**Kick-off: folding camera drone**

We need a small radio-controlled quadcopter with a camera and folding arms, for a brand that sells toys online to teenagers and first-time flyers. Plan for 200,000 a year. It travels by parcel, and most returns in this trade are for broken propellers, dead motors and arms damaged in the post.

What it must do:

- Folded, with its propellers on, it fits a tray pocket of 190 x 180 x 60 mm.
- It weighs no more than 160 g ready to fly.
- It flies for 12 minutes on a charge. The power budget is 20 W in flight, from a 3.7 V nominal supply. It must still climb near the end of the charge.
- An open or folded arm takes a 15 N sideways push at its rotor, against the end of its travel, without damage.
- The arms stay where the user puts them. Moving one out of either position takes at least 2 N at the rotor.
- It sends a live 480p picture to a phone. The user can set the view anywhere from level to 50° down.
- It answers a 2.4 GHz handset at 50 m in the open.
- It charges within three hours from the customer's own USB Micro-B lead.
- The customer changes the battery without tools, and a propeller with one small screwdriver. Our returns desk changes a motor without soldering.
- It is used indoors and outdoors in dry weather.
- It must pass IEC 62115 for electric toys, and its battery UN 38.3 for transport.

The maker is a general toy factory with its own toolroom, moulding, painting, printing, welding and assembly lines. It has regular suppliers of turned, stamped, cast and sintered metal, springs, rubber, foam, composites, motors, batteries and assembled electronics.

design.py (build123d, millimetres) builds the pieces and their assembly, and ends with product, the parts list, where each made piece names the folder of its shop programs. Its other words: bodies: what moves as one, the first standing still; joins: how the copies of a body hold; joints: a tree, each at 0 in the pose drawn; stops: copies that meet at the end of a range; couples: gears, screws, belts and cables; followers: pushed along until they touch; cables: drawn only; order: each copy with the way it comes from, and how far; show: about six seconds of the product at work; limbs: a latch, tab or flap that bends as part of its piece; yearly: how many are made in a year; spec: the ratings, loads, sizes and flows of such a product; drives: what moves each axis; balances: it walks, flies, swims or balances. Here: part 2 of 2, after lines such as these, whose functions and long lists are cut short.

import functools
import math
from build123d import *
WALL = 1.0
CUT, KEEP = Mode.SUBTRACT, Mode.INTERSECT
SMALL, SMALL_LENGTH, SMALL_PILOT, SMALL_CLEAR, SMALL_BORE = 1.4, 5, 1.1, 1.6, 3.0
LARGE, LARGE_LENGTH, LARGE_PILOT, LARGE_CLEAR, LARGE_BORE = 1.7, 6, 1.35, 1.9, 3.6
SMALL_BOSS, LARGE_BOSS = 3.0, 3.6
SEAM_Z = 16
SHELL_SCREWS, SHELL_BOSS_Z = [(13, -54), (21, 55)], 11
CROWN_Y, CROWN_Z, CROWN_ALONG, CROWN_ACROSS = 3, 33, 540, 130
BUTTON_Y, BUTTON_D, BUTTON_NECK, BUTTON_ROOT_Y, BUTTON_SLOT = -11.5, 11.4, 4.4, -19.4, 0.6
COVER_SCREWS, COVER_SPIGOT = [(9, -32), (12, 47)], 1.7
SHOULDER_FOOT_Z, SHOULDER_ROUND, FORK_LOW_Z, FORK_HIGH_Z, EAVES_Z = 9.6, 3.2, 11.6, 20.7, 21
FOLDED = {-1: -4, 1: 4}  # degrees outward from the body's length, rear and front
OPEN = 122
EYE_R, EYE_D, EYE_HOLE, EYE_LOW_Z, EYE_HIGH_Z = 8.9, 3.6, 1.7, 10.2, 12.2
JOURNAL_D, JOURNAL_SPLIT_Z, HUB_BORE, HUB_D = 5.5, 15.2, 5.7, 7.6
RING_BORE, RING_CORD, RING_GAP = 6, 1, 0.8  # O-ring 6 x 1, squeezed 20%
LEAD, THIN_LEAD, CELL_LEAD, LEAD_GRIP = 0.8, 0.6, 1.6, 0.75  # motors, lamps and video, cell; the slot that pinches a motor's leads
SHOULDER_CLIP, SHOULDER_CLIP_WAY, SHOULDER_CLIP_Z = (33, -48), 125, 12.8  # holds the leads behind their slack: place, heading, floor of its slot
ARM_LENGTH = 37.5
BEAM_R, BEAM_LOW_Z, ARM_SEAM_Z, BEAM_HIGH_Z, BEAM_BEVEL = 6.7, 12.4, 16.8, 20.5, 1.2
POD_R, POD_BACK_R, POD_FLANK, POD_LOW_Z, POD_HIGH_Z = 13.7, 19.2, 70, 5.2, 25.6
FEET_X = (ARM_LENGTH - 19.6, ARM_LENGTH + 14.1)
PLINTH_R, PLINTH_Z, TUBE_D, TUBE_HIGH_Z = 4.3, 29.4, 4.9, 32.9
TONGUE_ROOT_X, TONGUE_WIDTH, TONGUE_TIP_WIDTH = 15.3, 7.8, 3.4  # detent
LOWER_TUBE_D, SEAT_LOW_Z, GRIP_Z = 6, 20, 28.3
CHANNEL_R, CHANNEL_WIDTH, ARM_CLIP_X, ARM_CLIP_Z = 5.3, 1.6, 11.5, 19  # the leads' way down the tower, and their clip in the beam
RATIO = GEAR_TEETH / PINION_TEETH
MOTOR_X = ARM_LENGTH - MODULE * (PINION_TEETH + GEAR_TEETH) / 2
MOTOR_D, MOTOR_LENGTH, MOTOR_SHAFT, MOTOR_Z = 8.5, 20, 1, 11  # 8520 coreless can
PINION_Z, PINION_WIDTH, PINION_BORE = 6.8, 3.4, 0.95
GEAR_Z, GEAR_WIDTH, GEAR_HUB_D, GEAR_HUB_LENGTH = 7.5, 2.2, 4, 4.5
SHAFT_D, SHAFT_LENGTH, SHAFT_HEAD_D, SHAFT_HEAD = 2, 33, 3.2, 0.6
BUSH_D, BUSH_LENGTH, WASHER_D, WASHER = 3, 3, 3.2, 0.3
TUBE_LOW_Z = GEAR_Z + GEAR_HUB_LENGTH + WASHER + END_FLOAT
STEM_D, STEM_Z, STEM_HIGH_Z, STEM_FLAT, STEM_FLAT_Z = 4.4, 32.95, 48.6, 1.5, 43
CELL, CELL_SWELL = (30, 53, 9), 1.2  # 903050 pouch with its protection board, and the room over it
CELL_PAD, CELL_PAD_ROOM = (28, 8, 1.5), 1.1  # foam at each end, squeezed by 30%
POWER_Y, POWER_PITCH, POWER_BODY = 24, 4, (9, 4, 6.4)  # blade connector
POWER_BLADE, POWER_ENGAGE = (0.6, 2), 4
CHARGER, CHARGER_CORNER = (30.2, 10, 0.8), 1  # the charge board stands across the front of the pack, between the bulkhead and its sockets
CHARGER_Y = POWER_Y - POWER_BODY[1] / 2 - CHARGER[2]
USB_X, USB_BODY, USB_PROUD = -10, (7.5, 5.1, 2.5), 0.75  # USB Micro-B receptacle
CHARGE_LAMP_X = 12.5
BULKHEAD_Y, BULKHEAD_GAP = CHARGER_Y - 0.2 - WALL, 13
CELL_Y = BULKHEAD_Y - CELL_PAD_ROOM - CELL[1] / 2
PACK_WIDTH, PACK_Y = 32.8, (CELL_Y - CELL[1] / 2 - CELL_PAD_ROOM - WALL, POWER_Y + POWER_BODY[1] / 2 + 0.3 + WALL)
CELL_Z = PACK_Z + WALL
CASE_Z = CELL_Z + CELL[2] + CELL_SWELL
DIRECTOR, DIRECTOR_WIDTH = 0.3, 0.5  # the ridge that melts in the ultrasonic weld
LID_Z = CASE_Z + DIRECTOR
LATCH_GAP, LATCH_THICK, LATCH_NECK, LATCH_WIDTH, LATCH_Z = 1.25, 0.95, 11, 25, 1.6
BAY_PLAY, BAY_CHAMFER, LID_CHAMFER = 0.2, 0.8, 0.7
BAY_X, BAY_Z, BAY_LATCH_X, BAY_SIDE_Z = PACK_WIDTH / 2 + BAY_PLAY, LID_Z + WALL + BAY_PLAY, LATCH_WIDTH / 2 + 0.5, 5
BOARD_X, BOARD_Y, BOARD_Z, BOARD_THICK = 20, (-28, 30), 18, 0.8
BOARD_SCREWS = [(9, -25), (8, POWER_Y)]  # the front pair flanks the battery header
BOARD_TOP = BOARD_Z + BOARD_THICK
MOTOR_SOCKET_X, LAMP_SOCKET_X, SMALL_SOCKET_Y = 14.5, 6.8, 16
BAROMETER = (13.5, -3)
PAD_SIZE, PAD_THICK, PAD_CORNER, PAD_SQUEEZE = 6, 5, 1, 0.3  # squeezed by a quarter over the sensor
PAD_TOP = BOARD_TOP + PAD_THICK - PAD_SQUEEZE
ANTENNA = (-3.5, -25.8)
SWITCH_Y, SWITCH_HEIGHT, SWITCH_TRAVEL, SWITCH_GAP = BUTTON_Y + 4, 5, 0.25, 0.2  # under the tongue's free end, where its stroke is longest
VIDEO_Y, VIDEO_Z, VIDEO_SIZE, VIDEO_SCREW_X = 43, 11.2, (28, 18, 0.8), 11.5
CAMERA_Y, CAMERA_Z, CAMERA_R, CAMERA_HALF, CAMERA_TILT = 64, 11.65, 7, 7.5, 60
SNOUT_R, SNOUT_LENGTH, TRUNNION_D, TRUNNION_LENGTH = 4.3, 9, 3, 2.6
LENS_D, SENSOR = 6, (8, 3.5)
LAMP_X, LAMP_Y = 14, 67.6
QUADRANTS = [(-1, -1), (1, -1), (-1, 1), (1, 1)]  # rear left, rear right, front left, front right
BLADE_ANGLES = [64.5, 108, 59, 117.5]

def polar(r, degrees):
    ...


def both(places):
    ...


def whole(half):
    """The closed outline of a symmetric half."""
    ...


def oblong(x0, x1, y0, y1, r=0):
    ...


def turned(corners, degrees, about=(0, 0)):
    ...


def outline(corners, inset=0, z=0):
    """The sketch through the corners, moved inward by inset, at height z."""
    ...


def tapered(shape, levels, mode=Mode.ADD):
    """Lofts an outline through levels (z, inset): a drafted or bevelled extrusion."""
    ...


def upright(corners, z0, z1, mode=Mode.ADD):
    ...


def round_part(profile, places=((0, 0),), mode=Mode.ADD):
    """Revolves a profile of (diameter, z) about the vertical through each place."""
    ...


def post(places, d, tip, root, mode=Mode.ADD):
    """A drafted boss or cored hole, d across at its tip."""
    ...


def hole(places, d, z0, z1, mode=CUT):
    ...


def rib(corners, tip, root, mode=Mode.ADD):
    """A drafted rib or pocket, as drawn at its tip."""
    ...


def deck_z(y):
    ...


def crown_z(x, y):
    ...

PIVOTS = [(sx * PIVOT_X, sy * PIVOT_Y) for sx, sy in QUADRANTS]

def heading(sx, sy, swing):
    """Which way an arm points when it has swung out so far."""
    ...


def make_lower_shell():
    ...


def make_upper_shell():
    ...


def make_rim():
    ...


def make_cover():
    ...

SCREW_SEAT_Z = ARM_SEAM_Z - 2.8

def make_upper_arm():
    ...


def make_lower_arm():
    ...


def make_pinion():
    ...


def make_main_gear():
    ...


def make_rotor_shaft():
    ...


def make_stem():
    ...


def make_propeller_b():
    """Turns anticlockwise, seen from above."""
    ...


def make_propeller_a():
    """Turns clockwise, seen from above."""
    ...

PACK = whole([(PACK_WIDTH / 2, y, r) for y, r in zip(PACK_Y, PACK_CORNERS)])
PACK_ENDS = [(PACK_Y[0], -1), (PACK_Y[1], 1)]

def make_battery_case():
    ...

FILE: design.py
@functools.cache
def make_battery_lid():
    """Its director is drawn whole, as it lies on the case's rim before the horn melts it down"""
    top, rim, foot = LID_Z + WALL, WALL / 2, DIRECTOR_WIDTH / 2
    spigot = oblong(-PACK_WIDTH / 2, PACK_WIDTH / 2, PACK_Y[0], BULKHEAD_Y + WALL, 2.5)
    parts_y = CHARGER_Y + CHARGER[2]
    with BuildPart() as lid:
        tapered(PACK, [(CASE_Z, rim - 0.03), (LID_Z, rim - foot)])  # energy director
        tapered(PACK, [(CASE_Z, rim + 0.03), (LID_Z, rim + foot)], CUT)
        tapered(spigot, [(CASE_Z - 0.6, WALL + 0.35), (CASE_Z - 0.3, WALL + 0.05), (LID_Z, WALL + 0.04)])  # locates the lid
        upright(oblong(2 - PACK_WIDTH / 2, PACK_WIDTH / 2 - 2, PACK_Y[0] + 2, BULKHEAD_Y - 1, 0.6), CASE_Z - 1, LID_Z, CUT)
        tapered(PACK, [(LID_Z, 0), (top - LID_CHAMFER, 0), (top, LID_CHAMFER)])
        # openings for the header's blades, the USB plug and the charge lamp
        tapered(oblong(-POWER_PITCH / 2 - 1.3, POWER_PITCH / 2 + 1.3, POWER_Y - 1.6, POWER_Y + 1.6, 0.5), [(LID_Z, 0), (top - 0.4, 0), (top, -0.4)], CUT)
        upright(oblong(USB_X - USB_BODY[0] / 2 - 0.4, USB_X + USB_BODY[0] / 2 + 0.4, parts_y - 0.4, parts_y + USB_BODY[2] + 0.4, 0.8), LID_Z, top, CUT)
        hole([(CHARGE_LAMP_X, parts_y + 0.8)], 1.5, LID_Z, top)
    return lid.part


CELL_PAD_NOTCH = 3  # lets the cell's leads through
CELL_PAD_OUTLINE = whole([(BULKHEAD_GAP / 2, CELL_PAD_NOTCH, 0.5), (BULKHEAD_GAP / 2, 0, 0.5), (CELL_PAD[0] / 2, 0, 1), (CELL_PAD[0] / 2, CELL_PAD[1], 1)])


@functools.cache
def make_cell_pad():
    with BuildPart() as pad:
        upright(CELL_PAD_OUTLINE, 0, CELL_PAD[2])
    return pad.part


# On the charge board y runs down from the top edge.
POWER_HOLE, POWER_PIN_Y = 1.5, 4.3
CELL_HOLE, CELL_HOLE_Y, SENSE_HOLE, SENSE_X = 1.2, 8.2, 0.6, 5


@functools.cache
def make_charge_board():
    with BuildPart() as board:
        upright(oblong(-CHARGER[0] / 2, CHARGER[0] / 2, 0, CHARGER[1], CHARGER_CORNER), 0, CHARGER[2])
        hole(both([(POWER_PITCH / 2, POWER_PIN_Y)]), POWER_HOLE, 0, CHARGER[2])
        hole(both([(POWER_PITCH / 2, CELL_HOLE_Y)]), CELL_HOLE, 0, CHARGER[2])
        hole([(SENSE_X, CELL_HOLE_Y)], SENSE_HOLE, 0, CHARGER[2])
    return board.part


def along_y(r, y0, y1, mode=Mode.ADD):
    return extrude(Face(Wire.make_circle(r, Plane((0, y0, 0), x_dir=(0, 0, -1), z_dir=(0, 1, 0)))), y1 - y0, mode=mode)


SENSOR_Y, SENSOR_SEAT_X = -1.5, 2.5
CAMERA_PEG = (3.3, -4.4)


def cable_notch(mode=CUT):
    """The way for the camera's flat cable."""
    return upright(oblong(-0.6, 0.6, -CAMERA_R - 1, -5), -1, 2.6, mode)


@functools.cache
def make_camera_shell():
    """One of two like halves; its z is the tilt axis"""
    half, (px, py) = SENSOR[0] / 2 + 0.05, CAMERA_PEG
    with BuildPart() as shell:
        round_part([(2 * CAMERA_R, 0), (2 * CAMERA_R - 0.25, CAMERA_HALF - 0.4), (2 * CAMERA_R - 1, CAMERA_HALF), (TRUNNION_D, CAMERA_HALF), (TRUNNION_D, CAMERA_HALF + TRUNNION_LENGTH - 0.3), (TRUNNION_D - 0.6, CAMERA_HALF + TRUNNION_LENGTH)])
        along_y(SNOUT_R, 3, SNOUT_LENGTH)
        upright(oblong(-10, 10, -10, 10), -10, 0, CUT)
        round_part([(2 * (CAMERA_R - WALL), 0), (2 * (CAMERA_R - WALL) - 0.25, CAMERA_HALF - WALL)], mode=CUT)
        for y in (SENSOR_Y - WALL - 0.15, SENSOR_Y + SENSOR[1] + 0.15):  # the slot for the camera's base
            rib(oblong(-2.5, 2.5, y, y + WALL), half - 0.8, CAMERA_HALF - WALL / 2)
        for x in (-SENSOR_SEAT_X, SENSOR_SEAT_X):  # two seats keep the base from rolling about the lens
            rib(oblong(x - WALL / 2, x + WALL / 2, SENSOR_Y - 0.5, SENSOR_Y + SENSOR[1] + 0.5), half, CAMERA_HALF - WALL / 2)
        post([(px, py), (-px, py)], SMALL_BOSS, 0, CAMERA_HALF - WALL / 2)
        round_part([(1, -1.6), (1.2, -1.3), (1.2, 0)], [(px, py)])
        hole([(-px, py)], 1.3, 0, 2.5)
        along_y(LENS_D / 2 + 0.03, 3.5, SNOUT_LENGTH, CUT)
        cable_notch()
    return shell.part


# Sockets: pole 1 is the plus, and lies at the socket's own -x. The motors' sockets open to the board's ends.
PH_PITCH, PH_HOLE, PH_MOUTH, PH_MATED, PH_LEAD_Z = 2, 0.75, 6.25, 8.25, 2.5  # JST PH, side entry: 4.8 high and 9.6 long when mated
PICO_PITCH, PICO_HOLE, PICO_MATED, PICO_LEAD_Y = 1.25, 0.5, 5.7, 0.45  # Molex PicoBlade, top entry
MOTOR_POLES, LAMP_POLES, VIDEO_POLES = [[(k - (count - 1) / 2) * pitch for k in range(count)] for count, pitch in ((2, PH_PITCH), (2, PICO_PITCH), (4, PICO_PITCH))]
MOTOR_SOCKETS = [Location((sx * MOTOR_SOCKET_X, BOARD_Y[sy > 0] - sy * PH_MOUTH, BOARD_TOP), 90 + 90 * sy) for sx, sy in QUADRANTS]
LAMP_SOCKETS = [Location((side * LAMP_SOCKET_X, SMALL_SOCKET_Y, BOARD_TOP)) for side in (-1, 1)]
VIDEO_SOCKET = Location((0, SMALL_SOCKET_Y, BOARD_TOP))
ANTENNA_HOLE, BOARD_HOLE, BOARD_CORNER = 0.75, 1.7, 2


def pins(sockets, poles):
    """Where the sockets' poles lie on the board, from pole 1 on."""
    return [tuple((socket * Location((x, 0, 0))).position)[:2] for socket in sockets for x in poles]


@functools.cache
def make_flight_board():
    with BuildPart() as board:
        upright(oblong(-BOARD_X, BOARD_X, *BOARD_Y, BOARD_CORNER), 0, BOARD_THICK)
        hole(both(BOARD_SCREWS), BOARD_HOLE, 0, BOARD_THICK)
        hole(both([(POWER_PITCH / 2, POWER_Y)]), POWER_HOLE, 0, BOARD_THICK)
        hole([ANTENNA], ANTENNA_HOLE, 0, BOARD_THICK)
        hole(pins(MOTOR_SOCKETS, MOTOR_POLES), PH_HOLE, 0, BOARD_THICK)
        hole(pins(LAMP_SOCKETS, LAMP_POLES) + pins([VIDEO_SOCKET], VIDEO_POLES), PICO_HOLE, 0, BOARD_THICK)
    return board.part


@functools.cache
def make_barometer_pad():
    """Open-cell foam against draught and light, stuck into the upper shell; its bare face lies on the sensor"""
    with BuildPart() as pad:
        upright(oblong(-PAD_SIZE / 2, PAD_SIZE / 2, -PAD_SIZE / 2, PAD_SIZE / 2, PAD_CORNER), 0, PAD_THICK)
    return pad.part


# Bought parts


def make_screw(d, length):
    head, high = round(1.9 * d, 1), round(0.83 * d, 2)
    with BuildPart() as screw:
        round_part([(0.2 * d, -length), (d, 0.8 * d - length), (d, 0), (head, 0), (head, 0.55 * high), (0.7 * head, high)])
        for way in (0, 90):
            upright(turned(oblong(-0.5 * d, 0.5 * d, -0.1 * d, 0.1 * d), way), 0.45 * high, high, CUT)
    return screw.part


def make_ring(bore):
    with BuildPart() as ring:
        Torus((bore + RING_CORD) / 2, RING_CORD / 2)
    return ring.part


def make_sleeve(d, bore, length):
    with BuildPart() as sleeve:
        with BuildSketch():
            Circle(d / 2)
            Circle(bore / 2, mode=CUT)
        extrude(amount=length)
    return sleeve.part


def make_motor_can():
    with BuildPart() as can:
        round_part([(MOTOR_D - 0.6, 0), (MOTOR_D, 0.3), (MOTOR_D, MOTOR_LENGTH - 0.2), (MOTOR_D - 0.4, MOTOR_LENGTH)])
        hole([(0, 0)], MOTOR_SHAFT + 0.04, 0, MOTOR_LENGTH - 2)
    return can.part


def make_motor_rotor():
    with BuildPart() as rotor:
        hole([(0, 0)], MOTOR_SHAFT, PINION_Z - MOTOR_Z, MOTOR_LENGTH - 2.05, Mode.ADD)
    return rotor.part


def make_block(size, r=0.0):
    with BuildPart() as block:
        upright(oblong(-size[0] / 2, size[0] / 2, -size[1] / 2, size[1] / 2, r), 0, size[2])
    return block.part


def make_cell():
    with BuildPart() as cell:
        extrude(Plane.XZ * outline(oblong(-CELL[0] / 2, CELL[0] / 2, 0, CELL[2], 2)), CELL[1] / 2, both=True)
    return cell.part


def make_battery_socket():
    """It lies on the charge board, in that board's directions; its slots are longer than the blades are wide, so that a tilted pack doesn't wedge."""
    (width, high, length), (thick, wide) = POWER_BODY, POWER_BLADE
    with BuildPart() as socket:
        upright(oblong(-width / 2, width / 2, 0, length), 0, high)
        for x, _ in both([(POWER_PITCH / 2, 0)]):
            slot = [(0, POWER_ENGAGE + 0.5, 0), (thick / 2 + 0.02, POWER_ENGAGE + 0.5, 0), (thick / 2 + 0.02, 0.7, 0), (thick / 2 + 0.6, 0, 0), (0, 0, 0)]
            upright(turned(whole(slot), 0, (x, 0)), (high - wide) / 2 - 0.6, (high + wide) / 2 + 0.6, CUT)
        hole(both([(POWER_PITCH / 2, POWER_PIN_Y)]), 1.2, -CHARGER[2] - 0.7, 0, Mode.ADD)
    return socket.part


def make_battery_header():
    """z = 0 is the board's underside."""
    (thick, wide), foot, tip = POWER_BLADE, BAY_Z + 0.2 - BOARD_Z, CELL_Z + CHARGER[1] - POWER_ENGAGE - BOARD_Z
    with BuildPart() as header:
        upright(oblong(-POWER_BODY[0] / 2, POWER_BODY[0] / 2, -POWER_BODY[1] / 2, POWER_BODY[1] / 2), foot, 0)
        for x, _ in both([(POWER_PITCH / 2, 0)]):
            tapered(oblong(x - thick / 2, x + thick / 2, -wide / 2, wide / 2), [(tip, 0.2), (tip + 0.7, 0), (foot, 0)])
        hole(both([(POWER_PITCH / 2, 0)]), 1.2, 0, BOARD_THICK + 1, Mode.ADD)
    return header.part


def make_usb_socket():
    """USB Micro-B, its mouth at y = 0: 6.9 x 1.85 inside."""
    width, length, high = USB_BODY
    with BuildPart() as socket:
        upright(oblong(-width / 2, width / 2, 0, length), 0, high)
        mouth = [(3.45, 0.35, 0), (3.45, 1.45, 0), (2.7, 2.2, 0)]
        extrude(Plane.XZ * outline(whole(mouth)), 3.6, dir=(0, 1, 0), mode=CUT)
        upright(oblong(-2.5, 2.5, 0.8, 3.6), 0.65, 1.25)  # tongue
    return socket.part


def make_socket():
    """JST PH, two poles, side entry; it opens to -y."""
    with BuildPart() as socket:
        upright(oblong(-2.95, 2.95, -PH_MOUTH, 1.35), 0, 4.8)
        upright(oblong(-2.4, 2.4, -PH_MOUTH, -1.4), PH_LEAD_Z - 1.6, PH_LEAD_Z + 1.6, CUT)
        upright(oblong(-0.6, 0.6, -PH_MOUTH, -2.4), PH_LEAD_Z, 4.8, CUT)
        hole([(x, 0) for x in MOTOR_POLES], 0.6, -BOARD_THICK - 1, 0, Mode.ADD)
    return socket.part


def make_plug():
    with BuildPart() as plug:
        upright(oblong(-2.38, 2.38, -PH_MATED, -1.4), PH_LEAD_Z - 1.615, PH_LEAD_Z + 1.615)  # friction lock
        upright(oblong(-0.5, 0.5, -PH_MATED, -2.5), PH_LEAD_Z, 4.6)
    return plug.part


def make_small_socket(poles):
    """Molex PicoBlade, top entry."""
    with BuildPart() as socket:
        upright(oblong(poles[0] - 1.5, poles[-1] + 1.5, -1.15, 2.05), 0, 4.2)
        upright(oblong(poles[0] - 0.95, poles[-1] + 0.95, PICO_LEAD_Y - 1.1, PICO_LEAD_Y + 1.1), 1.7, 4.2, CUT)
        upright(oblong(-0.5, 0.5, PICO_LEAD_Y, 2.05), 2.2, 4.2, CUT)
        hole([(x, 0) for x in poles], 0.35, -BOARD_THICK - 1, 0, Mode.ADD)
    return socket.part


def make_small_plug(poles):
    with BuildPart() as plug:
        upright(oblong(poles[0] - 0.93, poles[-1] + 0.93, PICO_LEAD_Y - 1.115, PICO_LEAD_Y + 1.115), 1.7, PICO_MATED)  # friction lock
        upright(oblong(-0.4, 0.4, PICO_LEAD_Y, 2), 2.3, PICO_MATED)
    return plug.part


def make_switch_body():
    with BuildPart() as body:
        add(make_block((6, 6, 3.5), 0.3))
        hole([(0, 0)], 3.56, 2 - SWITCH_TRAVEL, 3.5)
    return body.part


def make_switch_plunger():
    with BuildPart() as plunger:
        hole([(0, 0)], 3.5, 2, SWITCH_HEIGHT, Mode.ADD)
    return plunger.part


def make_video_board():
    with BuildPart() as board:
        add(make_block(VIDEO_SIZE, 1))
        hole(both([(VIDEO_SCREW_X, 0)]), SMALL_CLEAR, 0, VIDEO_SIZE[2])
        upright(oblong(-7, 7, -6, 3.5, 0.5), VIDEO_SIZE[2], VIDEO_SIZE[2] + 1.8)  # shield
        upright(oblong(-5, 5, 5, 8.5), VIDEO_SIZE[2], VIDEO_SIZE[2] + 1.4)  # socket for the camera's flat cable
    return board.part


def make_camera():
    """It looks along its z."""
    half = SENSOR[0] / 2
    with BuildPart() as camera:
        upright(oblong(-half, half, -half, half), SENSOR_Y, SENSOR_Y + SENSOR[1])
        hole([(0, 0)], LENS_D, SENSOR_Y + SENSOR[1], SNOUT_LENGTH - 0.4, Mode.ADD)
        hole([(0, 0)], 2.4, SNOUT_LENGTH - 0.9, SNOUT_LENGTH)
    return camera.part


def make_lamp():
    with BuildPart() as lamp:
        revolve(Plane.XZ * outline([(0, 0, 0), (1.9, 0, 0), (1.9, 1, 0), (1.5, 1, 0), (1.5, 5.16, 1.4), (0, 5.16, 0)]), Axis.Z)
        for side in (-1, 1):
            upright(oblong(side * 1, side * 1.5, -0.25, 0.25), -4, 0)
    return lamp.part


ARMS = [Location((*pivot, 0), heading(sx, sy, FOLDED[sy])) for (sx, sy), pivot in zip(QUADRANTS, PIVOTS)]
ROTORS = [arm * Location((ARM_LENGTH, 0, 0)) for arm in ARMS]
MOTORS = [arm * Location((MOTOR_X, 0, 0)) for arm in ARMS]
HUBS = [Location(rotor.position, angle) for rotor, angle in zip(ROTORS, BLADE_ANGLES)]
CORNERS = ["rear left", "rear right", "front left", "front right"]
PROPELLERS = ["Propeller B-1", "Propeller A-1", "Propeller A-2", "Propeller B-2"]
CAMERA = Location((0, CAMERA_Y, CAMERA_Z))
CHARGE_BOARD = Location((0, CHARGER_Y, CELL_Z + CHARGER[1]), (-90, 0, 0))
UP, DOWN = [0, 0, 1], [0, 0, -1]


def lifted(z):
    return Location((0, 0, z))


def from_below(x, y, z):
    return Location((x, y, z), (180, 0, 0))


if __name__ == "__main__":
    small_screw, large_screw = make_screw(SMALL, SMALL_LENGTH), make_screw(LARGE, LARGE_LENGTH)
    bush, washer = make_sleeve(BUSH_D, SHAFT_D + 0.03, BUSH_LENGTH), make_sleeve(WASHER_D, SHAFT_D + 0.1, WASHER)
    hinge_ring, camera_ring = make_ring(RING_BORE), make_ring(TRUNNION_D)
    can, motor_rotor, socket, plug, lamp = make_motor_can(), make_motor_rotor(), make_socket(), make_plug(), make_lamp()
    lamp_socket, lamp_plug = make_small_socket(LAMP_POLES), make_small_plug(LAMP_POLES)
    assembly = Compound(children=[
        Location() * make_lower_shell(),  # Lower shell-1
        Location() * make_upper_shell(),  # Upper shell-1
        Location() * make_rim(),  # Rim-1
        Location() * make_cover(),  # Cover-1
        *[arm * make_upper_arm() for arm in ARMS],  # Upper arm
        *[arm * make_lower_arm() for arm in ARMS],  # Lower arm
        *[arm * from_below(x, 0, SCREW_SEAT_Z) * small_screw for arm in ARMS for x in FEET_X],  # Arm screw
        *[arm * lifted(FORK_HIGH_Z - RING_GAP / 2) * hinge_ring for arm in ARMS],  # Hinge ring
        *[motor * lifted(MOTOR_Z) * can for motor in MOTORS],  # Motor can
        *[motor * lifted(MOTOR_Z) * motor_rotor for motor in MOTORS],  # Motor rotor
        *[motor * lifted(PINION_Z) * make_pinion() for motor in MOTORS],  # Pinion
        *[rotor * lifted(GEAR_Z) * make_main_gear() for rotor in ROTORS],  # Main gear
        *[rotor * lifted(GEAR_Z) * make_rotor_shaft() for rotor in ROTORS],  # Rotor shaft
        *[rotor * lifted(GEAR_Z + GEAR_HUB_LENGTH) * washer for rotor in ROTORS],  # Thrust washer
        *[rotor * lifted(z) * bush for rotor in ROTORS for z in (TUBE_LOW_Z, TUBE_HIGH_Z - BUSH_LENGTH)],  # Bush
        *[hub * make_stem() for hub in HUBS],  # Stem
        *[HUBS[k] * make_propeller_a() for k in (1, 2)],  # Propeller A
        *[HUBS[k] * make_propeller_b() for k in (0, 3)],  # Propeller B
        *[hub * lifted(STEM_HIGH_Z + WALL) * small_screw for hub in HUBS],  # Propeller screw
        *[from_below(x, y, JOURNAL_SPLIT_Z - 1.8) * large_screw for x, y in PIVOTS],  # Hinge screw
        *[from_below(x, y, SHELL_BOSS_Z - 1.8) * large_screw for x, y in both(SHELL_SCREWS)],  # Shell screw
        *[from_below(x, y, deck_z(y) - COVER_SPIGOT - WALL) * small_screw for x, y in both(COVER_SCREWS)],  # Cover screw
        lifted(BOARD_Z) * make_flight_board(),  # Flight board-1
        *[Location((x, y, BOARD_TOP)) * small_screw for x, y in both(BOARD_SCREWS)],  # Board screw
        *[place * socket for place in MOTOR_SOCKETS],  # Socket
        *[place * plug for place in MOTOR_SOCKETS],  # Plug
        *[place * lamp_socket for place in LAMP_SOCKETS],  # Lamp socket
        *[place * lamp_plug for place in LAMP_SOCKETS],  # Lamp plug
        VIDEO_SOCKET * make_small_socket(VIDEO_POLES),  # Video socket-1
        VIDEO_SOCKET * make_small_plug(VIDEO_POLES),  # Video plug-1
        Location((0, POWER_Y, BOARD_Z)) * make_battery_header(),  # Battery header-1
        Location((0, SWITCH_Y, BOARD_TOP)) * make_switch_body(),  # Switch body-1
        Location((0, SWITCH_Y, BOARD_TOP)) * make_switch_plunger(),  # Switch plunger-1
        Location((*BAROMETER, PAD_TOP - PAD_THICK)) * make_barometer_pad(),  # Barometer pad-1
        Location((0, VIDEO_Y, VIDEO_Z)) * make_video_board(),  # Video board-1
        *[Location((x, y, VIDEO_Z + VIDEO_SIZE[2])) * small_screw for x, y in both([(VIDEO_SCREW_X, VIDEO_Y)])],  # Video screw
        CAMERA * Rot(-90, 0, 0) * make_camera(),  # Camera-1
        *[CAMERA * Rot(0, side * 90, 0) * make_camera_shell() for side in (-1, 1)],  # Camera shell
        *[CAMERA * Rot(0, side * 90, 0) * lifted(CAMERA_HALF + RING_GAP / 2) * camera_ring for side in (-1, 1)],  # Camera ring
        *[Location((side * LAMP_X, LAMP_Y, SEAM_Z), (-90, 0, 0)) * lamp for side in (-1, 1)],  # Lamp
        Location() * make_battery_case(),  # Battery case-1
        Location() * make_battery_lid(),  # Battery lid-1
        Location((0, CELL_Y, CELL_Z)) * make_cell(),  # Cell-1
        *[Location((0, CELL_Y + end * CELL[1] / 2, CELL_Z + 0.5), 90 + 90 * end) * Rot(90, 0, 0) * make_cell_pad() for end in (-1, 1)],  # Cell pad
        CHARGE_BOARD * make_charge_board(),  # Charge board-1
        CHARGE_BOARD * lifted(CHARGER[2]) * make_battery_socket(),  # Battery socket-1
        CHARGE_BOARD * Location((USB_X, -USB_PROUD, CHARGER[2])) * make_usb_socket(),  # USB socket-1
    ])


def copies(name, *numbers):
    return [f"{name}-{n}" for n in numbers]


def point(place, x=0, y=0, z=0):
    return [round(v, 2) for v in (place * Location((x, y, z))).position]


def way(place, x, y, z):
    return [round(v, 3) for v in (place * Location((x, y, z))).position - place.position]


def made(folder, material, finish):
    return {"folder": folder, "material": material, "finish": finish}


def bought(name, material, finish, grams):
    return {"bought": name, "material": material, "finish": finish, "grams": grams}


BLACK, GREY = "#262729 plastic", "#45484b plastic"
VOLTS, MOTOR_RPM, MOTOR_OHMS, IDLE_AMPS = 3.7, 53000, 0.6, 0.15
RATED_AMPS, LIMIT_AMPS, EFFICIENCY = 1.5, 2, 0.88  # the motor's lasting current, the controller's limit, and what mesh and bushes pass on
TORQUE_PER_AMP = (VOLTS - MOTOR_OHMS * IDLE_AMPS) / (MOTOR_RPM * math.pi / 30) * RATIO * EFFICIENCY  # N m at the rotor
ROTOR_RPM = 6000  # under its propeller at 3.7 V and 1.7 A: 1.5 times the weight; a hover takes 5000 rpm, 0.0036 N m and 1.2 A, at 2.9 V
MOTOR_NAME = f"coreless DC motor 8520, {VOLTS} V, {RATED_AMPS} A, {MOTOR_RPM} rpm unloaded, {MOTOR_OHMS} ohm, plain 1 mm shaft, with leads"
SWITCH_NAME = "tactile switch 6 x 6 x 5, surface mount, 12 V 50 mA, 1.6 N"
pieces = {
    "Lower shell": made("lower_shell", "ABS", BLACK),
    "Upper shell": made("upper_shell", "ABS", "#35373a plastic"),
    "Rim": made("rim", "ABS", "#d9dbdf paint"),
    "Cover": made("cover", "ABS", "#d40808 plastic"),
    "Upper arm": made("upper_arm", "ABS", BLACK),
    "Lower arm": made("lower_arm", "ABS", BLACK),
    "Pinion": made("pinion", "PA6", "#e8a030 plastic"),
    "Main gear": made("main_gear", "acetal (POM)", "#2c2d30 plastic"),
    "Rotor shaft": made("rotor_shaft", "stainless steel 420", "stainless steel"),
    "Stem": made("stem", "acetal (POM)", "#c9c7c2 plastic"),
    "Propeller A": made("propeller_a", "PP", GREY),
    "Propeller B": made("propeller_b", "PP", GREY),
    "Flight board": made("flight_board", "FR4", "blue"),
    "Charge board": made("charge_board", "FR4", "green"),
    "Cell pad": made("cell_pad", "foam", "dark grey foam"),
    "Barometer pad": made("barometer_pad", "foam", "dark grey foam"),
    "Camera shell": made("camera_shell", "ABS", BLACK),
    "Battery case": made("battery_case", "PC-ABS V0", BLACK),
    "Battery lid": made("battery_lid", "PC-ABS V0", BLACK),
    **{f"{name} screw": {"bought": f"TAPPING {SMALL}x{SMALL_LENGTH}"} for name in ("Arm", "Propeller", "Cover", "Board", "Video")},
    **{f"{name} screw": {"bought": f"TAPPING {LARGE}x{LARGE_LENGTH}"} for name in ("Hinge", "Shell")},
    "Hinge ring": {"bought": f"ORING {RING_BORE}x{RING_CORD}"},
    "Camera ring": {"bought": f"ORING {TRUNNION_D}x{RING_CORD}"},
    "Lamp": {"bought": "LED 3"},
    "Motor can": bought(MOTOR_NAME, "steel", "nickel", 4.9),
    "Motor rotor": bought(MOTOR_NAME, "steel", "steel", 0.13),
    "Thrust washer": bought("shim washer 2.1 x 3.2 x 0.3", "steel", "steel", 0.011),
    "Bush": bought("oil-filled sintered bronze bush 2 x 3 x 3", "sintered bronze", "bronze", 0.08),
    "Socket": bought("JST S2B-PH-K side-entry socket, 2 poles, 2 A", "PA6", "white plastic", 0.16),
    "Plug": bought("JST PHR-2 plug with crimp contacts, 2 poles, 2 A", "PA6", "white plastic", 0.08),
    "Lamp socket": bought("Molex PicoBlade 53047-0210 socket, 2 poles, 1 A", "PA6", "white plastic", 0.06),
    "Lamp plug": bought("Molex PicoBlade 51021-0200 plug with crimp contacts, 2 poles, 1 A", "PA6", "white plastic", 0.04),
    "Video socket": bought("Molex PicoBlade 53047-0410 socket, 4 poles, 1 A", "PA6", "white plastic", 0.1),
    "Video plug": bought("Molex PicoBlade 51021-0400 plug with crimp contacts, 4 poles, 1 A", "PA6", "white plastic", 0.07),
    "USB socket": bought("USB Micro-B receptacle, surface mount, 5 V 1.8 A", "steel", "nickel", 0.2),
    "Battery header": bought("blade battery connector header, 2 poles, 4 mm pitch, 10 A", "PA6", "black plastic", 0.5),
    "Battery socket": bought("blade battery connector socket, right angle, 2 poles, 4 mm pitch, 10 A", "PA6", "black plastic", 0.5),
    "Switch body": bought(SWITCH_NAME, "PA6", "black plastic", 0.2),
    "Switch plunger": bought(SWITCH_NAME, "PA6", "black plastic", 0.04),
    "Video board": bought("WiFi video module 480p with antenna and serial port, 3.7 V 0.9 W", "FR4", "green", 2),
    "Camera": bought("camera module 640 x 480 with lens and flat cable, 2.8 V 0.1 W", "PC", "black plastic", 0.6),
    "Cell": bought("lithium polymer cell 903050, 3.7 V 1200 mAh 15 C, with protection board and thermistor", "aluminium laminate", "aluminium", 22),
}

bodies = {"frame": ["Lower shell-1"]}
# The foam pads are self-adhesive on one face, and are drawn unsqueezed; the cell is stuck to the case's floor by double-sided tape
SOCKETS = copies("Socket", 1, 2, 3, 4) + copies("Lamp socket", 1, 2) + ["Video socket-1"]
SMALL_PLUGS = copies("Lamp plug", 1, 2) + ["Video plug-1"]
joins = [["Rim-1", "Upper shell-1", "glue"], ["Camera shell-1", "Camera shell-2", "glue"], ["Battery lid-1", "Battery case-1", "weld"], ["Barometer pad-1", "Upper shell-1", "glue"],
         *[[name, "Cell-1", "glue"] for name in ("Battery case-1", *copies("Cell pad", 1, 2))],
         *[[name, "Flight board-1", "solder"] for name in ("Battery header-1", "Switch body-1", *SOCKETS)], *[[name, "Charge board-1", "solder"] for name in ("Battery socket-1", "USB socket-1")],
         *[[*pair, "press"] for pair in zip(copies("Plug", 1, 2, 3, 4) + SMALL_PLUGS, SOCKETS)], *[[name, "Lower shell-1", "glue"] for name in copies("Lamp", 1, 2)]]
joints, stops, couples, drives, limbs, followers, arm_groups = [], [], [], [], [], [], []
ALL_OPEN = {f"{name} arm": OPEN - FOLDED[sy] for name, (_, sy) in reversed(list(zip(CORNERS, QUADRANTS)))}

# The stowed blades lie over each other: they are nudged round before an arm swings, and the front arm opens first. Nothing latches them; "after" only gives that order
CLEAR_FIRST = [{"front left arm": ALL_OPEN["front left arm"], "front left rotor": -50}, {"front right arm": ALL_OPEN["front right arm"], "front right rotor": -50},
               {"rear left rotor": -40, "front left rotor": 30}, {"rear right rotor": -40, "front right rotor": 30}]
NUDGED = dict(zip([f"{name} rotor" for name in CORNERS], (-150, -170, -12, -52)))
for k, (name, (sx, sy)) in enumerate(zip(CORNERS, QUADRANTS)):
    n = k + 1
    upper, lower, can, rotor, pinion, gear, shaft, stem, shim, ring = [f"{p}-{n}" for p in ("Upper arm", "Lower arm", "Motor can", "Motor rotor", "Pinion", "Main gear", "Rotor shaft", "Stem", "Thrust washer", "Hinge ring")]
    bushes, screws, spin = copies("Bush", 2 * n - 1, 2 * n), copies("Arm screw", 2 * n - 1, 2 * n), [0, 0, sx * sy]
    bodies[f"{name} arm"] = [upper, lower, can, ring, *bushes, *screws]
    bodies[f"{name} rotor"] = [shaft, gear, shim, stem, PROPELLERS[k], f"Propeller screw-{n}"]
    bodies[f"{name} motor"] = [rotor, pinion]
    joins += [[can, upper, "press"], [pinion, rotor, "press"], [gear, shaft, "press"], [stem, shaft, "press"], *[[b, upper, "press"] for b in bushes]]
    joints += [{"name": f"{name} arm", "type": "hinge", "on": "frame", "moves": f"{name} arm", "at": point(ARMS[k], z=ARM_SEAM_Z), "axis": spin, "range": [0, OPEN - FOLDED[sy]], "after": CLEAR_FIRST[k], "holds_by": [ring, "Upper shell-1"]},
               {"name": f"{name} rotor", "type": "hinge", "on": f"{name} arm", "moves": f"{name} rotor", "at": point(ROTORS[k], z=POD_HIGH_Z), "axis": spin, "after": ALL_OPEN},
               {"name": f"{name} motor", "type": "hinge", "on": f"{name} arm", "moves": f"{name} motor", "at": point(MOTORS[k], z=POD_HIGH_Z), "axis": spin}]
    stops += [{"joint": f"{name} arm", "at": at, "between": [upper, "Upper shell-1"]} for at in (0, OPEN - FOLDED[sy])]
    limbs.append({"name": f"{name} detent", "of": lower, "box": [[EYE_R - 1.8, -TONGUE_WIDTH / 2 - 0.4, BEAM_LOW_Z - 1], [TONGUE_ROOT_X - 0.2, TONGUE_WIDTH / 2 + 0.4, BEAM_LOW_Z + 1.5]],
                  "at": point(ARMS[k], TONGUE_ROOT_X, 0, BEAM_LOW_Z + WALL / 2), "axis": way(ARMS[k], 0, 1, 0), "range": [0, 4.6]})
    followers.append({"joint": f"{name} detent", "between": [f"{name} detent", "Lower shell-1"], "toward": -1})
    couples.append({"follows": f"{name} motor", "drive": f"{name} rotor", "ratio": -RATIO, "between": [pinion, gear]})
    drives.append({"joint": f"{name} rotor", "by": [can, rotor], "rated": round((RATED_AMPS - IDLE_AMPS) * TORQUE_PER_AMP, 4),
                   "peak": round((LIMIT_AMPS - IDLE_AMPS) * TORQUE_PER_AMP, 4), "speed": 6 * ROTOR_RPM})
    arm_groups.append({"group": f"{name} arm", "steps": [
        {"put": [upper]}, {"put": bushes[:1], "from": DOWN, "travel": 10}, {"put": bushes[1:], "from": UP, "travel": 10},
        {"group": f"{name} motor", "steps": [{"put": [can, rotor]}, {"put": [pinion], "from": DOWN, "travel": 8}]}, {"put": [f"@{name} motor"], "from": DOWN, "travel": 30},
        {"group": f"{name} shaft", "steps": [{"put": [shaft]}, {"put": [gear], "from": UP, "travel": 36}, {"put": [shim], "from": UP, "travel": 32}]}, {"put": [f"@{name} shaft"], "from": DOWN, "travel": 40},
        {"put": [stem], "from": UP, "travel": 12}, {"put": [lower], "from": DOWN, "travel": 15}, {"put": screws, "from": DOWN, "travel": 20}]})

bodies["camera"] = ["Camera-1", *copies("Camera shell", 1, 2), *copies("Camera ring", 1, 2)]
bodies["battery"] = ["Battery case-1", "Battery lid-1", "Cell-1", *copies("Cell pad", 1, 2), "Charge board-1", "Battery socket-1", "USB socket-1"]
joints += [{"name": "camera tilt", "type": "hinge", "on": "frame", "moves": "camera", "at": point(CAMERA), "axis": [-1, 0, 0], "range": [0, CAMERA_TILT], "holds_by": ["Camera ring-1", "Lower shell-1"]},
           {"name": "battery", "type": "slide", "on": "frame", "moves": "battery", "at": [0, CELL_Y, CASE_Z / 2], "axis": DOWN, "range": [0, 15], "comes_out": True, "lifted": True,
            "after": {"rear latch": 5, "front latch": 5}, "holds_by": ["Battery case-1", "Lower shell-1"]}]
stops += [{"joint": "camera tilt", "at": 0, "between": ["Camera shell-1", "Upper shell-1"]}, {"joint": "camera tilt", "at": CAMERA_TILT, "between": ["Camera shell-1", "Lower shell-1"]}]
limbs += [{"name": f"{name} latch", "of": "Battery case-1", "box": [[-LATCH_WIDTH, min(y + 0.7 * end, y + 4 * end), -1], [LATCH_WIDTH, max(y + 0.7 * end, y + 4 * end), CASE_Z - WALL - 0.2]],
          "at": [0, y + end * (LATCH_GAP + LATCH_THICK / 2), CASE_Z - WALL], "axis": [-end, 0, 0], "range": [0, 6.5]} for name, (y, end) in zip(("rear", "front"), PACK_ENDS)]
bodies["switch"] = ["Switch plunger-1"]
joints.append({"name": "switch", "type": "slide", "on": "frame", "moves": "switch", "at": [0, SWITCH_Y, BOARD_TOP + SWITCH_HEIGHT], "axis": DOWN, "range": [0, SWITCH_TRAVEL]})
stops.append({"joint": "switch", "at": SWITCH_TRAVEL, "between": ["Switch plunger-1", "Switch body-1"]})
BUTTON_STROKE = 2  # degrees
# Only the round tongue inside the slot bends; its box also takes in corners of the cover that stay still
limbs.append({"name": "button", "of": "Cover-1", "box": [[-BUTTON_D / 2 - 0.3, BUTTON_ROOT_Y + 0.2, BOARD_TOP], [BUTTON_D / 2 + 0.3, BUTTON_Y + BUTTON_D / 2 + 0.3, CROWN_Z + 1]],
              "at": [0, BUTTON_ROOT_Y, crown_z(0, BUTTON_ROOT_Y) - WALL / 2], "axis": [-1, 0, 0], "range": [0, BUTTON_STROKE]})
followers.append({"joint": "switch", "between": ["Switch plunger-1", "button"], "toward": -1})


def motor_lead(k, pole):
    """Over the motor's end cap, down a lobe of the tower, through the beam's clip, round the hinge's hub and through the shoulder's clip to its pole.
    Folded, it is wound on the hub; opening gives 10 mm back, which bows in the shoulder."""
    (sx, sy), arm, socket, body = QUADRANTS[k], ARMS[k], MOTOR_SOCKETS[k], f"{CORNERS[k]} arm"
    out, top, (cx, cy) = sx * sy, MOTOR_Z + MOTOR_LENGTH, polar(CHANNEL_R, 45)
    side, dz = out * (2 * pole - 1), (LEAD + 0.05) * pole
    cap, channel = Vector(MOTOR_X - 0.4, side * 1.2, top), Vector(MOTOR_X + cx, side * cy, top)
    on_arm = [(cap, UP), ((cap + channel) / 2 + (0, 0, (channel - cap).length / 2), (channel - cap).normalized()), (channel, DOWN), ((MOTOR_X + cx, side * cy, SEAT_LOW_Z + 0.3), DOWN),
              ((MOTOR_X + 0.6, side * 5.3, 17.2), (-1, side * 0.15, 0)), ((FEET_X[0], side * 2.5, 17.6 + dz / 2), (-1, -side * 0.5, 0)), ((ARM_CLIP_X, 0, ARM_CLIP_Z - 1.6 * LEAD + dz), (-1, 0, 0)),
              ((4.6, out * 3.7, 15.2 + dz), (-1, out * 0.6, -0.45)), ((0, out * 4.8, 14.1 + dz), (-1, 0, -0.1)), ((-3.6, out * 3.2, 13.8 + dz), (-0.7, -0.7 * out, -0.15)), ((-5.5, 0, 13.1 + dz), (-0.25, -out, 0))]
    clip_x, clip_y = polar(1, SHOULDER_CLIP_WAY)
    return [[body, point(arm, *p), way(arm, *d)] for p, d in on_arm] + [
        ["frame", [sx * 39.6, sy * 58.9, 13.2 + dz], [-sx, -0.35 * sy, 0]], ["frame", [sx * SHOULDER_CLIP[0], -sy * SHOULDER_CLIP[1], SHOULDER_CLIP_Z + LEAD / 2 + dz], [sx * clip_x, -sy * clip_y, 0]],
        ["frame", [sx * 21, sy * 41, 17 + dz], [-sx, -0.45 * sy, 0.5]], ["frame", point(socket, MOTOR_POLES[pole], -PH_MATED, PH_LEAD_Z), way(socket, 0, 1, 0)]]


def into_small_plug(socket, x):
    """The last points of a lead that comes from the nose and turns down into one pole of a plug."""
    bend = 4 * THIN_LEAD
    return [["frame", point(socket, x, PICO_LEAD_Y + bend, PICO_MATED + bend), [0, -1, 0]], ["frame", point(socket, x, PICO_LEAD_Y, PICO_MATED), DOWN]]


def lead(d, colour, through):
    return {"d": d, "finish": f"{colour} plastic", "through": through}


# Supply rails
#   VBAT: the cell through its protection board, the charge board and the battery connector (10 A) to J1, 3.7 V, about 5 A hovering, 8.3 A at most
#   +3V0: regulator U1 from VBAT, 3.0 V, 40 mA: controller U2, motion sensor U3, barometer U4, radio U5
#   VBUS: 5 V from the pack's USB socket to its charger, 0.58 A for about two hours, with the cell's thermistor on the yellow lead; the socket is covered while the pack is fitted
# Loads; pole 1 of every socket is the plus
#   motors rear left, rear right, front left, front right: transistors Q1 to Q4 (5 A, 20 A pulsed), sockets J2 to J5 (2 A); red plus and blue minus clockwise, white plus and black minus anticlockwise
#     each has a 33 milliohm shunt to an analogue input of U2, which holds it to 2 A rms and switches it off after 0.1 s at the stall current (5.5 A on a full cell)
#   nose lamps: Q5, sockets J6 and J7, 8 mA each, red plus and black minus
#   video board: Q7 in the plus, socket J8, 0.25 A: red plus, black ground, yellow and green the serial line from and to U2; it feeds the camera by the flat cable
#   power button: SW1 on the board wakes and stops U2; the transmitter's stop command reaches U2 through U5, and pull-down resistors then hold Q1 to Q4 off
cables = [lead(LEAD, colour, motor_lead(k, pole)) for k, (sx, sy) in enumerate(QUADRANTS) for pole, colour in enumerate(("red", "blue") if sx * sy < 0 else ("white", "black"))]
for sx, socket in zip((-1, 1), LAMP_SOCKETS):
    cables += [lead(THIN_LEAD, colour, [["frame", [sx * LAMP_X + 2 * x, LAMP_Y - 4, SEAM_Z], [0, -1, 0]], ["frame", [sx * 11 + x, 42, 18], [-0.15 * sx, -1, 0.25]], *into_small_plug(socket, x)])
               for x, colour in zip(LAMP_POLES, ("red", "black"))]
cables += [lead(THIN_LEAD, colour, [["frame", [x, VIDEO_Y - 7.5, VIDEO_Z + VIDEO_SIZE[2]], UP], *into_small_plug(VIDEO_SOCKET, x)]) for x, colour in zip(VIDEO_POLES, ("red", "black", "yellow", "green"))]
for d, colour, x in ((CELL_LEAD, "red", -POWER_PITCH / 2), (CELL_LEAD, "black", POWER_PITCH / 2), (THIN_LEAD, "yellow", SENSE_X)):
    end = point(CHARGE_BOARD, x, CELL_HOLE_Y)
    cables.append(lead(d, colour, [["battery", [x, CELL_Y + CELL[1] / 2, end[2]], [0, 1, 0]], ["battery", end, [0, 1, 0]]]))
cables += [lead(0.3, "amber", [["camera", point(CAMERA, y=SENSOR_Y - 1.3), [0, -1, 0]], ["camera", point(CAMERA, y=-CAMERA_R - 0.5), [0, -1, 0]],
                               ["frame", [0, VIDEO_Y + 9.5, CAMERA_Z + 7], [0, -1, 0]], ["frame", [0, VIDEO_Y + 7, VIDEO_Z + 2.2], DOWN]]),
           lead(THIN_LEAD, "grey", [["frame", [*ANTENNA, BOARD_TOP], UP], ["frame", [ANTENNA[0], ANTENNA[1] - 3, BOARD_TOP + 3], [0, -1, 0]], ["frame", [ANTENNA[0], ANTENNA[1] - 29, BOARD_TOP + 3], [0, -1, 0]]])]  # quarter-wave antenna, free at its end

order = [
    {"put": ["Lower shell-1"]},
    {"put": ["Video board-1"], "from": UP, "travel": 20}, {"put": copies("Video screw", 1, 2), "from": UP, "travel": 20},
    {"group": "board", "steps": [{"put": ["Flight board-1"]}, {"put": ["Switch body-1", "Switch plunger-1"], "from": UP, "travel": 10}, {"put": SOCKETS, "from": UP, "travel": 10},
                                 {"put": ["Battery header-1"], "from": DOWN, "travel": 10}]},
    {"put": ["@board"], "from": UP, "travel": 20}, {"put": copies("Board screw", 1, 2, 3, 4), "from": UP, "travel": 15},
    {"group": "camera", "steps": [{"put": ["Camera shell-1"]}, {"put": ["Camera-1"], "from": [1, 0, 0], "travel": 10}, {"put": ["Camera shell-2"], "from": [1, 0, 0], "travel": 10},
                                  {"put": ["Camera ring-1"], "from": [-1, 0, 0], "travel": 5}, {"put": ["Camera ring-2"], "from": [1, 0, 0], "travel": 5}]},
    {"put": ["@camera"], "from": UP, "travel": 20}, {"put": copies("Lamp", 1, 2), "from": UP, "travel": 10},
    *[step for group in arm_groups for step in (group, {"put": [f"@{group['group']}"], "from": UP, "travel": 25})],
    {"put": copies("Hinge ring", 1, 2, 3, 4), "from": UP, "travel": 10}, {"put": SMALL_PLUGS, "from": UP, "travel": 10},
    {"put": copies("Plug", 1, 2), "from": [0, -1, 0], "travel": 8}, {"put": copies("Plug", 3, 4), "from": [0, 1, 0], "travel": 8},
    {"group": "top", "steps": [{"put": ["Upper shell-1"]}, {"put": ["Rim-1"], "from": UP, "travel": 12}, {"put": ["Cover-1"], "from": UP, "travel": 12}, {"put": copies("Cover screw", 1, 2, 3, 4), "from": DOWN, "travel": 25},
                               {"put": ["Barometer pad-1"], "from": DOWN, "travel": 15}]},
    {"put": ["@top"], "from": UP, "travel": 45},
    {"put": copies("Hinge screw", 1, 2, 3, 4) + copies("Shell screw", 1, 2, 3, 4), "from": DOWN, "travel": 20},
    {"group": "battery", "steps": [
        {"put": ["Battery case-1"]},
        {"group": "cell", "steps": [{"put": ["Cell-1"]}, {"put": ["Cell pad-1"], "from": [0, -1, 0], "travel": 5}, {"put": ["Cell pad-2"], "from": [0, 1, 0], "travel": 5}]}, {"put": ["@cell"], "from": UP, "travel": 15},
        {"group": "charger", "steps": [{"put": ["Charge board-1"]}, {"put": ["Battery socket-1", "USB socket-1"], "from": [0, 1, 0], "travel": 8}]}, {"put": ["@charger"], "from": UP, "travel": 15},
        {"put": ["Battery lid-1"], "from": UP, "travel": 5}]},
    {"put": ["@battery"], "from": DOWN, "travel": 15},
    {"put": PROPELLERS, "from": UP, "travel": 20},  # they go on one by one with the arms open; stowed, their blades interleave
    {"put": copies("Propeller screw", 1, 2, 3, 4), "from": UP, "travel": 12},  # the stem's flat takes the torque, so none reaches the screw
]

product = {
    "name": "Folding camera quadcopter",
    "yearly": 200000,
    "pieces": pieces,
    "bodies": bodies,
    "joins": joins,
    "joints": joints,
    "stops": stops,
    "couples": couples,
    "limbs": limbs,
    "followers": followers,
    "cables": cables,
    "drives": drives,
    "balances": True,
    "order": order,
    "show": [{"move": {**ALL_OPEN, **NUDGED}, "seconds": 2}, {"move": {"button": BUTTON_STROKE}, "seconds": 0.3}, {"move": {"button": 0}, "light": True, "seconds": 0.3},
             {"move": {**{f"{name} rotor": 1440 for name in CORNERS}, "camera tilt": 45}, "seconds": 3.4, "steady": True}],
    "spec": {"grams": 130, "volts": VOLTS, "watts": 20, "run_hours": 0.2,
             "loads": [{"joint": "rear left arm", "newton_metres": 15 * ARM_LENGTH / 1000}]},  # 15 N on a pod, against the stops
}
